Hello,

We sell bathroom and travel goods through chemists and supermarkets, and we need a pocket nail clipper for fingers and toes that catches its own clippings. Customers complain of clippings on the floor and of clippers too weak for a big toenail. We expect to sell 500,000 a year.

It should take nails up to 1.5 mm thick and have a cutting edge at least 12 mm wide. A tough toenail needs about 200 N at the edges, and the user's thumb should not have to give more than 60 N for that. A hard pinch of 80 N must not damage it. It should still cut cleanly after five years of family use.

Put away, it must fit a pocket in our travel case that is 105 mm long and 22 by 22 mm in section, and it should weigh under 50 g. Our shops hang goods on 4 mm wire hooks, so it has to hang from one.

The user should see from outside when it needs emptying. Emptying must need no tool and a pull of 5 to 20 N, so that it doesn't come open in a bag. Nothing small should come loose in daily use. It will live in damp bathrooms and be handled with wet fingers. Our range colour is blue.

We can pay 0.60 euro each, packed, ex works. That is tight, so please count pieces and operations.

The maker is a medium-sized housewares firm. It has injection moulding, die casting, turning and milling, presswork, wire forming, cold heading, welding, heat treatment, grinding, plating and painting. Its suppliers offer the usual carbon and stainless steels, brass, aluminium, resins, springs and fasteners.

Please send us a proposal that we can take to tooling.

Regards,
Purchasing, travel goods

The designer's answer:

**What the thumb has to do**

The brief comes down to force. I need 200 N at the edges from at most 60 N of thumb, inside a 105 mm pocket, and the mouth must open more than 1.5 mm. The damage case is an 80 N pinch.

Two sprung blades squeezed directly are the cheapest layout. If they hinge 39 mm behind the edges and the fingers press 25 mm ahead of that hinge, 200 N at the edges takes over 300 N. That fails. A small pair of pliers, with the edges 15 mm ahead of the pivot and the hand 75 mm behind it, gives 5 to 1 and would cut. But it needs a pivot, a return spring, a latch and two stiff handles. At 0.60 euro I prefer two sprung blades closed by one lever, which folds flat along them.

The blades are their own return spring. Their tails lie flat on each other and are joined. At x = 40 mm from the mouth they part in a long bend, and each front end turns back toward the other as a lip. Each head sits 1.6° open, so the gap at the middle of the edges is 2 × 38.9 × sin 1.6° = 2.2 mm, enough for a 1.5 mm nail. I form the jaws 1° further open than that, so that they always push the lever up and keep the loose pieces together.

**The lever and its ratio**

The lever pulls on a pin through both jaws and presses the upper jaw down with a cam. The middle of the thumb grooves is 60 mm from the crossbar that hooks into the pin. The cam touches 6.0 mm behind the crossbar at rest and 6.6 mm when shut. The shut position is the worse: 60/6.6 = 9.1 at the cam. The cam then stands 25.6 mm ahead of the jaws' root and the edge 38.9 mm, so the whole ratio is 9.1 × 25.6/38.9 = 6.0.

A 200 N cut therefore takes 33 N, plus about 13 N to bend the springs, which is an estimate to be tested: 46 N in all. With the thumb at 40 mm the same sum gives about 70 N, so the lever has to run nearly the length of the body.

**Steel, and how thick**

The jaws are of X46Cr13, a stainless strip that hardens to about 52 HRC for the edge and needs no plating. Medium-carbon C45 is cheaper, but the edges are ground after plating and the seam between the tails can't be plated, so both would rust in a bathroom. The lever and the pin have neither edge nor seam. They are of C45 at the same hardness, plated with nickel-chrome. Plated parts this hard must be baked against hydrogen cracking. At that hardness I count on about 1,400 MPa before either steel takes a set.

Under 80 N at the start of the stroke, the cam gives 80 × 60/6 = 800 N and the edge takes 800 × 26.2/38.9 = 540 N, ignoring the springs' share. The upper jaw bends most under the cam: 540 × 12.7 mm on a strip 13.4 by 1.8 mm is about 950 MPa. Strip of 1.5 mm would see 1,360 MPa, with no margin. So the jaws are 1.8 mm, and the lever uses the same gauge.

The lips are bent with a 2.7 mm inside radius and ground to a 40° wedge. The edge is an arc of 22.5 mm radius, hollow in plan to follow a fingertip, and 13.4 mm wide.

**A pin that needs no rivet**

A cross-pin through the lever would be one more piece and one more operation. Instead the pin has a notch in its side, rising at 45° into a hook, and the lever has a 1.8 mm crossbar between its window and front notch. At rest only 1.2 mm is open between the hook's lip and the upper jaw, so the bar can't get out. With the jaws squeezed shut there is 3.1 mm, and the bar goes in.

The pin carries the cam force less the thumb's: 720 N. The notch leaves half of the 4.2 mm shank as a neck. Pull and bending together come to about 670 MPa there, and I estimate 860 MPa with the notch's own concentration. A notch with its round root centred on the shank's axis would leave 1.1 mm and pass 2,000 MPa.

The lower jaw has a round 4.5 mm hole. The upper has a slot of the same width, 6.2 mm long, which guides the pin sideways and lets it lean fore and aft.

**Catching the clippings**

The jaws already make a roof and a floor, but the sides are open. Steel side plates would hide the contents and need plating. A box with a hinged door adds a piece. I choose one moulded sleeve of translucent blue polypropylene, pushed on from the tail. Its walls stand 0.3 mm from the jaws at the cutting line and, with the draft, about 0.23 mm at the lower jaw's outer face. V-notches at the mouth let in a nail wider than the sleeve.

A tongue in the bridge over the tail carries a pip that drops 0.75 mm into a hole in the steel. Its front slopes at 25° for pushing on, its back at 45° for pulling off. The tongue is 1.3 mm thick and the pip sits 7.7 mm from its root, so lifting strains it by 1.5 × 1.3 × 0.75/7.7² = 2.5%, which polypropylene stands. Two crush ribs, 0.1 mm tight, hold the tail down on a rail and two ledges, and the rail passes the fingers' force to the steel. The walls run on behind as a loop, open 5.8 by 10.4 mm.

**Making half a million**

The jaws and the lever are blanked, pierced and formed in press tools. The jaws share one outline and differ only in the pin hole and the upper one's grooves. A single spot weld with a 5.4 mm nugget joins the tails. The pin sits 57 mm ahead of it and keeps the jaws from swinging apart sideways. X46Cr13 is brittle as welded, so the pair is hardened under protective gas and tempered after welding, then bevelled and polished, and the edges are sharpened last.

The pin is cold headed and its notch milled in one holding, which is why the notch is straight with a round root. The sleeve is moulded with one slide for the mouth notches. The room under the bridge is open downward, so the cavity forms it. Nothing is bought but strip, wire and resin.

**Putting it together**

Weld and finish the jaws as a pair. Push the pin up from below, hook first. Squeeze the jaws, hook in the lever, let go. Try the action, then slide the sleeve on until the pip snaps in. To stow it, the user flips the lever over the pin and swings it half a turn, and it lies along the body with its tip on the tongue.

**Against the brief**

- Pocket: met. 91 mm long, 17.7 mm over the grip ribs, about 19 mm high with the lever folded.
- Mass: met. About 5 cm³ of steel, 39 g, and some 3 g of plastic make 42 g.
- Edge: met, 13.4 mm wide.
- Nail: met. The mouth opens 2.2 mm, but a nail wider than the sleeve's 14 mm must also enter the notches, which are 3 mm high at the front and close over 3.8 mm. At 1.5 mm thick it goes in 3.8 × (1 - 1.5/3) = 1.9 mm at the sides. Notches 2 mm high would let it in only 3.8 × (1 - 1.5/2) = 0.95 mm, and it would have to be trimmed in small bites. The higher notches open the sides a little more to clippings.
- Thumb force: about 46 N by calculation; the springs' share is to be tested.
- 80 N pinch: to be tested. The upper jaw sees about 950 MPa nominal under the cam and 870 MPa beside its pin slot, whose rounded end adds a peak. Beside the lever's window I estimate a peak of 950 MPa. A whole-hand squeeze of 150 N would bend the upper jaw.
- Five years of cutting: to be tested. The cam bears on a point and will mark the jaw.
- Catching: to be tested. There is no seal, and the mouth stands open at rest, so a clipper tipped forward can lose clippings. A question to the buyer: is that acceptable, or is a shutter over the mouth worth a sixth piece?
- Seeing the contents, and colour: met, through translucent blue side walls.
- Wet fingers: to be tested. The thumb pad has nine grooves and each side of the sleeve five ribs.
- Emptying: to be tested. I estimate 11 to 15 N when new, less as the ribs creep; high friction could take it past 20 N.
- Hook: met. The loop's 5.8 mm opening passes the 4 mm wire.
- Loose pieces: met in cutting and folding, as the jaws' spring traps pin and lever. Squeezing the jaws shut by hand can unhook the lever, as at assembly, and a user may do that while pulling off the sleeve. So emptying stays open here: if trials free the lever, the hook needs a catch that holds the bar even with the jaws shut.
- Damp: met at the ground edges, which are stainless; in plated C45 they would be bare and could rust if left wet. The seam between the tails is stainless too, but it holds water, which can pit even this steel, so it has to be tested. The lever and the pin can rust where the cam and the hook wear through their plating; a wear test in the damp must settle before release whether they need stainless steel as well.
- Price: not costed. Five pieces, one strip gauge, no separate spring or rivet, one weld and plated carbon steel for the lever and pin all serve it; stainless jaws work against it, and the price has to be worked out with them.

Two more trade-offs: everything hangs on a single spot weld, which has to be tested in X46Cr13, and the lever swivels only when it is lifted clear of the sleeve's rims.

The model that follows has no shutter. The buyer's answer about the mouth holds up its release, since a shutter would alter the sleeve's mould, and so do the price, the weld test and the wear test in the damp.

design.py (build123d, millimetres) builds the pieces and their assembly, and ends with product, the parts list, where each made piece names the folder of its shop programs. Its other words: bodies: what moves as one, the first standing still; joins: how the copies of a body hold; joints: a tree, each at 0 in the pose drawn; after: joints that move first; holds_by: the pair that keeps a setting, or hand, or load; lifted: off the floor for this move; stops: copies that meet at the end of a range; followers: pushed along until they touch; order: each copy with the way it comes from, and how far; show: about six seconds of the product at work; comes_out: pulls right out; limbs: a latch, tab or flap that bends as part of its piece; yearly: how many are made in a year; spec: the ratings, loads, sizes and flows of such a product.

FILE: design.py
"""Lever nail clipper in a catcher sleeve. In the body's frame the mouth is at x = 0 and the jaws meet in z = 0."""
from math import radians, sin, tan

from build123d import *


# Sleeve
LENGTH = 91
FLOOR_X, FLOOR_T, FLOOR_UP = 21, 1.2, 0.15  # the floor stops short of the lower jaw's head
RAIL_X, RAIL_RAMP, RAIL_T = 35, 8, 0.8  # a rail on the floor takes the fingers' force to the steel
BRIDGE_X, BEAD_X, SLOT_X, TONGUE_X, POCKET_X, CROSS_X, LOOP_X = 67.7, 69.8, 71.7, 72.7, 82.6, 83.9, 84.5
WALL = [  # x, half width inside and outside, height above and depth below the cutting line
    (0, 7.0, 7.9, 3.6, 3.0), (0.4, 7.0, 7.9, 4.8, 4.2), (1.5, 7.0, 8.0, 5.7, 5.2), (3.5, 7.0, 8.1, 6.2, 5.8),
    (7, 7.0, 8.4, 6.5, 6.1), (13, 7.0, 8.7, 6.7, 6.4), (FLOOR_X, 7.0, 8.6, 6.5, 6.5), (27, 6.9, 8.4, 6.2, 6.4),
    (35, 6.6, 8.0, 5.7, 6.1), (44, 6.2, 7.6, 5.1, 5.7), (56, 5.8, 7.2, 4.5, 5.1), (BRIDGE_X, 5.6, 6.9, 4.0, 4.6),
    (77, 5.4, 6.7, 3.7, 4.1), (LOOP_X, 5.2, LENGTH - LOOP_X, 3.4, 3.7)]
DRAFT, RIM_R, LOOP_DEPTH = 0.7, 0.4, 1
BRIDGE_T, BEAD_D, TONGUE_W, TONGUE_R = 1.3, 1.2, 7.6, 1.2
LEDGE_X, LEDGE_T = 78, 1.2  # over the ledges the slot round the tongue reaches the walls
PIP_X, PIP_D = 74.9, 4
PIP_H, PIP_RAMP, PIP_CATCH, LEAD_IN = 0.85, 25, 45, 0.4  # the pip's front lets the steel in, its steep back holds it
MARK_X, MARK_D, MARK_DEPTH = 80, 4.6, 0.08  # the ejector's round mark on the tongue
NOTCH_L, NOTCH_H, NOTCH_R = 3.8, 3, 0.25
RIBS, RIB_X, RIB_PITCH, RIB_L, RIB_H = 5, 22, 4, 3, 0.3
SIDE_GAP, POCKET_GAP = 0.3, 0.1
CRUSH, CRUSH_W, CRUSH_Y = 0.1, 0.5, 2.6  # crush ribs make the pocket this much lower than the steel tail
GUIDE_X, GUIDE_R, GUIDE_CRUSH = (44, 80), 0.6, 0.02  # upright ribs centre the tail between the walls
LEAN, BELLY_Z = 2.7, 7.75

# Jaws
JAW_T = 1.8
ROOT_X, SPREAD_X, SPREAD_R, HEAD_X = 40, 37, 40, 15  # the jaws part in a long bend, ahead of the grooves
MOUTH_ANGLE = 1.6  # each jaw bends this far to close
PRELOAD = 1  # and is made this much further open than it sits
LIP_H, LIP_ANGLE, LIP_R = 2.9, 50, 1.5 * JAW_T
EDGE_X, EDGE_R, FACET_H, BACK_ANGLE = 1.1, 22.5, 1, 58
PIN_X, PIN_HOLE, PIN_SLOT_X, PIN_SLOT_L = 6.8, 4.5, 7.4, 6.2
WELD_X, RING_D, RING_R, RING_DEPTH = 64.2, 3.4, 0.6, 0.2
NUGGET_D = 5.4  # the weld between the tails, 4 x the root of their thickness
TAIL_HOLE_X, TAIL_HOLE, TAIL_R = 74.6, 4.5, 1.5
JAW_GROOVES, JAW_GROOVE_X, JAW_GROOVE_PITCH = 17, 43, 1.5
GROOVE_R, GROOVE_DEPTH = 0.2, 0.08

# Lever, about its crossbar, with the nose along x
LEVER_T, LEVER_W, TIP_W, TIP_CROWN, TIP_R, EDGE_ROUND = 1.8, 11.2, 9.4, 1.3, 2, 0.6
NOSE_L, NOSE_RISE, KNEE_ANGLE, KNEE_R = 4.8, 5, 36.5, 3.6
SHANK_L, PAD_DIP, DIP_R, PAD_R, PAD_ARC = 45.5, 13.5, 10, 54, 22
EAR_L, WINDOW_W, WINDOW_L, WINDOW_R = 2.2, 4.5, 4.5, 2.2
CAM_X, CAM_R, CAM_L, CAM_SLOPE = 6, 2.2, 4.2, 11
PAD_GROOVES, PAD_GROOVE_AT, PAD_GROOVE_PITCH = 9, 2, 1.5

# Pin
PIN_D, PIN_TOP, PIN_CHAMFER = 4.2, 10, 0.8
PIN_HEAD_D, PIN_HEAD_H, PIN_HEAD_R, PIN_RIM_R = 6.5, 1.2, 0.2, 0.8
HOOK_W, HOOK_BACK, HOOK_ANGLE = 2, 1, 45  # the shallow hook leaves half the shank as its neck

JAW_HEAD = Pos(ROOT_X, 0, 0) * Rot(0, MOUTH_ANGLE, 0) * Pos(-ROOT_X, 0, 0)  # its z = 0 holds the cutting edge
EDGE_AXIS = Axis((EDGE_X - EDGE_R, 0, 0), (0, 0, 1))
SHANK = Plane(Location((NOSE_L, 0, 0), (0, -KNEE_ANGLE, 0)))
POCKET_Z, GRIP_Z = JAW_T + POCKET_GAP, JAW_T - CRUSH
BRIDGE_Z, LEDGE_Z = POCKET_Z + BRIDGE_T, -JAW_T - LEDGE_T
BAR_RISE = LEVER_T / 2 + (EAR_L - LEVER_T / 2) * sin(radians(NOSE_RISE))  # ears and cam both lie on the upper jaw


def on_head(x, z):
    """A point z over the inner face of a jaw's head."""
    return (JAW_HEAD * Pos(x, 0, LIP_H + z)).position


BAR = Vector(PIN_X + HOOK_BACK, 0, on_head(PIN_X + HOOK_BACK, JAW_T + BAR_RISE).Z)
HOOK_Z = BAR.Z - (HOOK_W - LEVER_T) / 2
PIN_SEAT = -on_head(PIN_X - PIN_HEAD_D / 2 + PIN_HEAD_R, JAW_T).Z


def groove(point, normal):
    """A fine line coined across a strip, with a round root."""
    with BuildPart() as line:
        with Locations(point + normal * (GROOVE_R - GROOVE_DEPTH)):
            Cylinder(GROOVE_R, 24, rotation=(90, 0, 0))
    return line.part


def jaw_strip(grooves):
    """A jaw before it is trimmed: tail, spring arm, head, and a lip that curves round the edge."""
    mid = JAW_T / 2
    with BuildPart() as strip:
        with BuildSketch(Plane.XZ):
            with BuildLine():
                head = [(p.X, p.Z) for p in (on_head(HEAD_X, mid), on_head(PIN_X, mid))]
                FilletPolyline((LENGTH, mid), (SPREAD_X, mid), *head, radius=SPREAD_R)
            trace(line_width=JAW_T)
        extrude(amount=10, both=True)
        with BuildSketch(Plane.XZ, mode=Mode.PRIVATE) as lip:
            corner = Vector(EDGE_X + LIP_H / tan(radians(LIP_ANGLE)) - mid * tan(radians(LIP_ANGLE / 2)), LIP_H + mid)
            with BuildLine():
                FilletPolyline((HEAD_X - 3, corner.Y), corner, corner - Vector(12, 0).rotate(Axis.Z, LIP_ANGLE), radius=LIP_R + mid)
            trace(line_width=JAW_T)
        add(JAW_HEAD * Solid.revolve(lip.sketch.face().rotate(EDGE_AXIS, -30), 60, EDGE_AXIS))
        for k in range(grooves):
            add(groove(Vector(JAW_GROOVE_X + k * JAW_GROOVE_PITCH, 0, JAW_T), Vector(0, 0, 1)), mode=Mode.SUBTRACT)
        with Locations((WELD_X, 0, JAW_T + RING_R - RING_DEPTH)):
            Torus(RING_D / 2, RING_R, mode=Mode.SUBTRACT)
    return strip.part


def jaw_outline():
    """The jaws follow the inside of the sleeve's walls."""
    side = [(x, inside - SIDE_GAP) for x, inside, *_ in WALL if FLOOR_X <= x < POCKET_X]
    end = (POCKET_X - POCKET_GAP, WALL[-1][1] - SIDE_GAP)
    with BuildSketch() as outline:
        with BuildLine():
            Polyline((-1, 0), (-1, side[0][1]), side[0])
            Spline(*side, end, tangents=((1, 0), Vector(end) - Vector(side[-1])))
            Line(end, (end[0], 0))
            mirror(about=Plane.XZ)
        make_face()
        fillet(outline.vertices().group_by(Axis.X)[-1], TAIL_R)
    return outline.sketch


def jaw(grooves):
    """What both jaws share: the strip trimmed, its edge ground, and the tail hole for the sleeve's pip."""
    with BuildPart() as blade:
        add(jaw_strip(grooves))
        extrude(jaw_outline(), amount=10, both=True, mode=Mode.INTERSECT)
        with BuildSketch(Plane.XZ, mode=Mode.PRIVATE) as ground:  # the edge's upright facet, and the bevel behind it
            high = Vector(EDGE_X, FACET_H) + Vector(6, 0).rotate(Axis.Z, BACK_ANGLE)
            Polygon((-10, -8), (EDGE_X, -8), (EDGE_X, FACET_H), high, (-10, high.Y), align=None)
        add(JAW_HEAD * Solid.revolve(ground.sketch.face().rotate(EDGE_AXIS, -60), 120, EDGE_AXIS), mode=Mode.SUBTRACT)
        with Locations((TAIL_HOLE_X, 0, 0)):
            Hole(TAIL_HOLE / 2)
    return blade.part


def make_upper_jaw():
    with BuildPart() as upper:
        add(jaw(JAW_GROOVES))
        with BuildSketch(), Locations((PIN_SLOT_X, 0)):
            SlotOverall(PIN_SLOT_L, PIN_HOLE)
        extrude(amount=10, mode=Mode.SUBTRACT)
    return upper.part


def make_lower_jaw():  # the same strip, with a round hole and no grooves
    with BuildPart() as lower:
        add(jaw(0))
        with Locations((PIN_X, 0, 0)):
            Hole(PIN_HOLE / 2)
    return lower.part


def lever_line(past=0):
    """The middle of the lever in side view: nose, shank, dip and thumb pad; past lengthens both ends."""
    with BuildLine() as line:
        end = Vector(NOSE_L, 0) + Vector(SHANK_L, 0).rotate(Axis.Z, KNEE_ANGLE)
        run = FilletPolyline((LEVER_T / 2 - EAR_L - past, 0), (NOSE_L, 0), end, radius=KNEE_R)
        dip = JernArc(end, run % 1, DIP_R, -PAD_DIP)
        JernArc(dip @ 1, dip % 1, PAD_R, PAD_ARC + past)
    return line.wire()


def boat(radius):
    """The cam's shape: round at both ends, and deepest at the knee."""
    centre = Vector(CAM_X, 0, CAM_R + LEVER_T - BAR_RISE).rotate(Axis.Y, NOSE_RISE)
    keel = Plane.XZ.rotated((0, -KNEE_ANGLE - CAM_SLOPE, 0)).shift_origin(centre)
    with BuildPart() as hull:
        with BuildSketch(keel):
            with Locations((CAM_L / 2, 0)):
                SlotCenterToCenter(CAM_L, 2 * radius)
            split(bisect_by=Plane.XZ)
        revolve(axis=Axis(centre, keel.x_dir))
    return hull.part


def make_lever():
    line = lever_line()
    pad = line.edges().sort_by(Axis.X)[-1]
    tip = SHANK.to_local_coords(Plane.XZ.from_local_coords(line @ 1)).X - 0.3
    with BuildPart() as lever:
        with BuildSketch(Plane.XZ):
            trace(line.edges(), line_width=LEVER_T)
            with Locations(line @ 0):
                Circle(LEVER_T / 2)
        extrude(amount=LEVER_W, both=True)
        with BuildSketch(SHANK) as plan:
            with BuildLine():
                end = ThreePointArc((tip - TIP_CROWN, -TIP_W / 2), (tip, 0), (tip - TIP_CROWN, TIP_W / 2))
                Polyline(end @ 1, (-2 * NOSE_L, LEVER_W / 2), (-2 * NOSE_L, -LEVER_W / 2), end @ 0)
            make_face()
            fillet(plan.vertices().group_by(Axis.X)[-1], TIP_R)
        extrude(amount=10, both=True, mode=Mode.INTERSECT)
        fillet(lever.edges().sort_by(SortBy.LENGTH)[-4:], EDGE_ROUND)
        add(split(boat(CAM_R + LEVER_T), SHANK, Keep.BOTTOM, mode=Mode.PRIVATE))
        add(boat(CAM_R), mode=Mode.SUBTRACT)
        with BuildSketch():
            RectangleRounded(2 * WINDOW_L, WINDOW_W, WINDOW_R)
        extrude(amount=5, both=True, mode=Mode.SUBTRACT)
        Cylinder(LEVER_T / 2, WINDOW_W, rotation=(90, 0, 0))  # the crossbar
        for k in range(PAD_GROOVES):
            u = (PAD_GROOVE_AT + k * PAD_GROOVE_PITCH) / pad.length
            middle, up = (Plane.XZ.from_local_coords(v) for v in (pad @ u, (pad % u).rotate(Axis.Z, 90)))
            add(groove(middle + up * LEVER_T / 2, up), mode=Mode.SUBTRACT)
    return lever.part


def pin_blank():
    """The pin as it is headed."""
    with BuildPart() as blank:
        with Locations((0, 0, PIN_SEAT)):
            Cylinder(PIN_D / 2, PIN_TOP - PIN_SEAT, align=(Align.CENTER, Align.CENTER, Align.MIN))
            Cylinder(PIN_HEAD_D / 2, PIN_HEAD_H, align=(Align.CENTER, Align.CENTER, Align.MAX))
        bottom, *seat, top = blank.edges().filter_by(GeomType.CIRCLE).sort_by(Axis.Z)
        fillet(seat, PIN_HEAD_R)
        fillet(bottom, PIN_RIM_R)
        chamfer(top, PIN_CHAMFER)
    return blank.part


def make_pin():
    with BuildPart() as pin:
        add(pin_blank())
        with BuildSketch(Plane.XZ), Locations(Location((HOOK_BACK, HOOK_Z), -HOOK_ANGLE) * Pos(PIN_D / 2, 0)):
            SlotCenterToCenter(PIN_D, HOOK_W)
        extrude(amount=PIN_D, both=True, mode=Mode.SUBTRACT)
    return pin.part


def wall_at(x):
    """The row of WALL at any x."""
    a, b = next(pair for pair in zip(WALL, WALL[1:]) if pair[1][0] > x)
    return [u + (v - u) * (x - a[0]) / (b[0] - a[0]) for u, v in zip(a, b)]


def wall_section(x, inside, outside, height, depth):
    """Flat inside; outside, a drafted band between two round shoulders."""
    crest, slope = (inside + outside) / 2, tan(radians(DRAFT))
    with BuildSketch(Plane.YZ.offset(x)) as section:
        with BuildLine():
            ends = []
            for z, under_rim in ((height, height - RIM_R), (-depth, RIM_R - depth)):
                band = Line((outside, 0), (outside - slope * abs(z), z / 2))
                Bezier(band @ 1, (outside - 2 * slope * abs(z), z), (crest, z))
                ends.append(Bezier((crest, z), (inside + slope * z, z), (inside + slope * under_rim, under_rim)) @ 1)
            Line(*ends)
        make_face()
    return section.sketch.face()


def web(rows):
    """A solid from wall to wall, through rows of x, half width, bottom and top."""
    return Solid.make_loft([Wire.make_polygon([(x, -y, z0), (x, y, z0), (x, y, z1), (x, -y, z1)]) for x, y, z0, z1 in rows])


def window():
    """The room under bridge and tongue, open downward for the mould's steel"""
    with BuildPart() as room:
        with BuildSketch(Plane.XY.offset(POCKET_Z)):
            side = [(x, wall_at(x)[1] + 0.05) for x in (BRIDGE_X, LEDGE_X)] + [(LEDGE_X, TONGUE_W / 2), (POCKET_X, TONGUE_W / 2)]
            Polygon(*[(x, -y) for x, y in side], *reversed(side), align=None)
        extrude(amount=-8, taper=-1.5)
    return room.part


def notch(reach=1):
    """The V that lets the nail into the mouth."""
    with BuildPart() as vee:
        with BuildSketch(Plane.XZ) as side:
            half = NOTCH_H / 2 * (1 + reach / NOTCH_L)
            Polygon((NOTCH_L, 0), (-reach, half), (-reach, -half), align=None)
            fillet(side.vertices().sort_by(Axis.X)[-1], NOTCH_R)
        extrude(amount=12, both=True)
    return vee.part


def tongue(margin, end):
    """The tongue in plan, with a margin round it."""
    with BuildSketch(Plane.XY.offset(POCKET_Z)) as plan:
        with Locations((end, 0)):
            Rectangle(end - TONGUE_X + margin, TONGUE_W + 2 * margin, align=(Align.MAX, Align.CENTER))
        fillet(plan.vertices().group_by(Axis.X)[0], TONGUE_R + margin)
    return plan.sketch


def make_sleeve():
    with BuildPart() as sleeve:
        sections = [wall_section(*row) for row in WALL]
        loft(sections)
        mirror(about=Plane.XZ)
        revolve(sections[-1], Axis((LOOP_X, 0, 0), (0, 0, -1)), 180)
        add(web([(x, y + 0.4, FLOOR_UP - depth, FLOOR_UP + FLOOR_T - depth) for x, y, _, _, depth in WALL if FLOOR_X <= x <= BRIDGE_X]))
        with BuildSketch(Plane.XZ):
            # the bridge, which runs on beside the tongue, and its two beads
            Polygon((BRIDGE_X, POCKET_Z + LEAD_IN), (BRIDGE_X + 1, POCKET_Z), (LEDGE_X, POCKET_Z), (LEDGE_X, BRIDGE_Z), (BRIDGE_X, BRIDGE_Z), align=None)
            with Locations((BRIDGE_X + BEAD_D / 2, BRIDGE_Z - 0.1), (BEAD_X, BRIDGE_Z + 0.1)):
                SlotOverall(BEAD_D + 0.3, BEAD_D, rotation=90)
            # the cross wall, and a ledge under each side of the steel tail
            foot = 0.3 - WALL[-1][4]
            Polygon((LEDGE_X, -JAW_T - LEAD_IN), (LEDGE_X, LEDGE_Z), (POCKET_X - 0.08, LEDGE_Z), (POCKET_X, foot), (CROSS_X - 0.05, foot),
                    (CROSS_X, 0.2 - LOOP_DEPTH), (CROSS_X - 0.07, BRIDGE_Z), (POCKET_X, BRIDGE_Z), (POCKET_X - 0.08, -JAW_T), (LEDGE_X + 1.5, -JAW_T), align=None)
        extrude(amount=wall_at(BRIDGE_X)[1] + 0.25, both=True)
        extrude(tongue(TONGUE_X - SLOT_X, LEDGE_X + 1), amount=BRIDGE_T, mode=Mode.SUBTRACT)
        extrude(tongue(0, POCKET_X + 0.5), amount=BRIDGE_T)
        with BuildSketch(Plane.XZ):  # the rail
            in_floor = [(x, FLOOR_UP + FLOOR_T / 2 - wall_at(x)[4]) for x in (RAIL_X, BRIDGE_X)]
            Polygon(*in_floor, (BRIDGE_X, -JAW_T), (RAIL_X + RAIL_RAMP, -JAW_T), align=None)
        extrude(amount=RAIL_T / 2, both=True)
        add([window(), notch()], mode=Mode.SUBTRACT)
        with BuildSketch(Plane.XZ):  # the belly rises to the loop
            Polygon((POCKET_X - 2, -5), (LENGTH + 1, -5), (LENGTH + 1, -LOOP_DEPTH), (LOOP_X + 2, -LOOP_DEPTH), align=None)
        extrude(amount=10, both=True, mode=Mode.SUBTRACT)
        front, back = (PIP_H / tan(radians(slope)) for slope in (PIP_RAMP, PIP_CATCH))
        for x, z, d in ((PIP_X, POCKET_Z, PIP_D), (PIP_X + (front - back) / 2, POCKET_Z - PIP_H, PIP_D - front - back)):
            with BuildSketch(Plane((x, 0, z))):
                Circle(d / 2)
        loft()  # the pip, whose back catches the rim of the tail hole
        with BuildSketch(Plane.XZ.offset(CRUSH_Y), Plane.XZ.offset(-CRUSH_Y)):  # crush ribs under the bridge hold the tail down on rail and ledges
            Polygon((BRIDGE_X + 0.5, POCKET_Z + LEAD_IN), (BRIDGE_X + 1.3, GRIP_Z), (SLOT_X - 0.5, GRIP_Z), (SLOT_X - 0.2, POCKET_Z + LEAD_IN), align=None)
        extrude(amount=CRUSH_W / 2, both=True)
        for x, foot in zip(GUIDE_X, (FLOOR_T - wall_at(GUIDE_X[0])[4], LEDGE_Z + LEDGE_T / 2)):  # the tail's tapering sides seat between these ribs
            y = wall_at(x)[1] - SIDE_GAP - GUIDE_CRUSH + GUIDE_R
            with Locations((x, y, foot), (x, -y, foot)):
                Cylinder(GUIDE_R, JAW_T - foot, align=(Align.CENTER, Align.CENTER, Align.MIN))
        with Locations((MARK_X, 0, BRIDGE_Z)):
            Cylinder(MARK_D / 2, 2 * MARK_DEPTH, mode=Mode.SUBTRACT)
        for k in range(RIBS):  # saw-tooth grip ribs, steep toward the mouth
            x, _, y, height, depth = wall_at(RIB_X + k * RIB_PITCH)
            with BuildSketch() as teeth:
                Polygon((x - 0.3, y - 0.7), (x + RIB_L, y - 0.7), (x + 0.2, y + RIB_H), align=None)
                mirror(about=Plane.XZ)
            for reach in (0.7 * height, -0.55 * depth):
                extrude(teeth.sketch, amount=reach, dir=(0, 0, 1), taper=1)
    return sleeve.part


BODY = Location((0, 0, BELLY_Z), (0, LEAN, 0))
LEVER = Location(BAR, (0, MOUTH_ANGLE - NOSE_RISE, 0))

if __name__ == "__main__":
    assembly = Compound(children=[
        BODY * make_sleeve(),  # Sleeve-1
        BODY * make_upper_jaw(),  # Upper jaw-1
        BODY * Rot(180, 0, 0) * make_lower_jaw(),  # Lower jaw-1
        BODY * Pos(PIN_X, 0, 0) * make_pin(),  # Pin-1
        BODY * LEVER * make_lever(),  # Lever-1
    ])


def at(x, y, z):
    return list((BODY * Pos(x, y, z)).position)


def way(x, y, z):
    return list(Vector(x, y, z).rotate(Axis.Y, LEAN))


SHUT, FORWARD, FOLDED = -13.7, 135, 145.4  # the lever's angles
NAIL_N, THUMB_N = 200, 80  # at the edges to part a nail, and a hard pinch on the pad
product = {
    "name": "Nail clipper with catcher sleeve",
    "yearly": 500000,
    "pieces": {
        "Sleeve": {"folder": "sleeve", "material": "PP", "finish": "#1463d8 translucent plastic"},
        "Upper jaw": {"folder": "upper_jaw", "material": "steel X46Cr13", "finish": "polished steel"},
        "Lower jaw": {"folder": "lower_jaw", "material": "steel X46Cr13", "finish": "polished steel"},
        "Lever": {"folder": "lever", "material": "steel C45", "finish": "chrome"},
        "Pin": {"folder": "pin", "material": "steel C45", "finish": "chrome"},
    },
    "bodies": {"sleeve": ["Sleeve-1"], "jaws": ["Lower jaw-1", "Upper jaw-1"], "pin": ["Pin-1"], "lever": ["Lever-1"]},
    "joins": [["Upper jaw-1", "Lower jaw-1", "weld"]],  # one spot weld of NUGGET_D through the tails, hardened and tempered with them
    "joints": [  # all are worked with the clipper in the hand
        {"name": "empty", "type": "slide", "on": "sleeve", "moves": "jaws", "at": at(PIP_X, 0, 0), "axis": way(-1, 0, 0),
         "range": [0, POCKET_X], "comes_out": True, "lifted": True, "holds_by": ["Sleeve-1", "Upper jaw-1"]},
        # the pin swivels at any angle of the lever that clears the sleeve's rims
        {"name": "swivel", "type": "hinge", "on": "jaws", "moves": "pin", "at": at(PIN_X, 0, 0), "axis": way(0, 0, 1),
         "after": {"lever": FORWARD}, "lifted": True, "holds_by": ["Pin-1", "Lower jaw-1"]},
        # the jaws' spring holds the lever raised, and folded on the tongue; it meets that stop only after half a swivel
        {"name": "lever", "type": "hinge", "on": "pin", "moves": "lever", "at": at(*BAR), "axis": [0, -1, 0],
         "range": [SHUT, FOLDED], "lifted": True, "holds_by": ["Lever-1", "Upper jaw-1"]},
    ],

    "limbs": [
        {"name": "bite", "of": "Upper jaw-1", "box": [[-1, -8, -1], [ROOT_X, 8, 7]], "at": [ROOT_X, 0, 0], "axis": [0, -1, 0],
         "range": [0, 2 * MOUTH_ANGLE]},
        {"name": "tongue", "of": "Sleeve-1", "box": [[TONGUE_X - 0.1, -TONGUE_W / 2 - 0.1, 0], [POCKET_X - 0.1, TONGUE_W / 2 + 0.1, BRIDGE_Z + 0.1]],
         "at": [POCKET_X, 0, POCKET_Z + BRIDGE_T / 2], "axis": [0, 1, 0], "range": [0, 7]},
    ],
    "followers": [{"joint": "bite", "between": ["bite", "Lever-1"], "toward": -1},
                  {"joint": "tongue", "between": ["tongue", "Upper jaw-1"], "toward": -1}],
    "stops": [{"joint": "lever", "at": SHUT, "between": ["Lever-1", "bite"]},
              {"joint": "bite", "at": 2 * MOUTH_ANGLE, "between": ["bite", "Lower jaw-1"]},
              {"joint": "empty", "at": 0, "between": ["Upper jaw-1", "Sleeve-1"]}],

    "order": [
        {"put": ["Lower jaw-1"]},
        {"put": ["Upper jaw-1"], "from": way(0, 0, 1), "travel": 15},
        {"put": ["Pin-1"], "from": way(0, 0, -1), "travel": 20},
        {"put": ["Lever-1"], "path": [way(1.1, 0, -1.1), way(2, 0, 0), way(0, 0, 15)]},  # hooked in with the jaws squeezed
        {"put": ["Sleeve-1"], "from": way(1, 0, 0), "travel": 90},
    ],
    "spec": {"size": [LENGTH, None, None], "grams": 42,
             "work": [{"drive": "lever", "by": "finger", "out": "bite", "travel": 2 * MOUTH_ANGLE, "newtons": NAIL_N * (ROOT_X - EDGE_X)}],
             "loads": [{"joint": "lever", "newtons": THUMB_N}]},
    "show": [
        *[{"move": {"lever": angle}, "seconds": 0.55} for angle in (SHUT, 0, SHUT, 0)],
        {"move": {"empty": 25}, "seconds": 0.7}, {"move": {"empty": 0}, "seconds": 0.7},
        {"move": {"lever": FORWARD}, "seconds": 1}, {"move": {"swivel": 180}, "seconds": 1}, {"move": {"lever": FOLDED}, "seconds": 0.4},
    ],
}
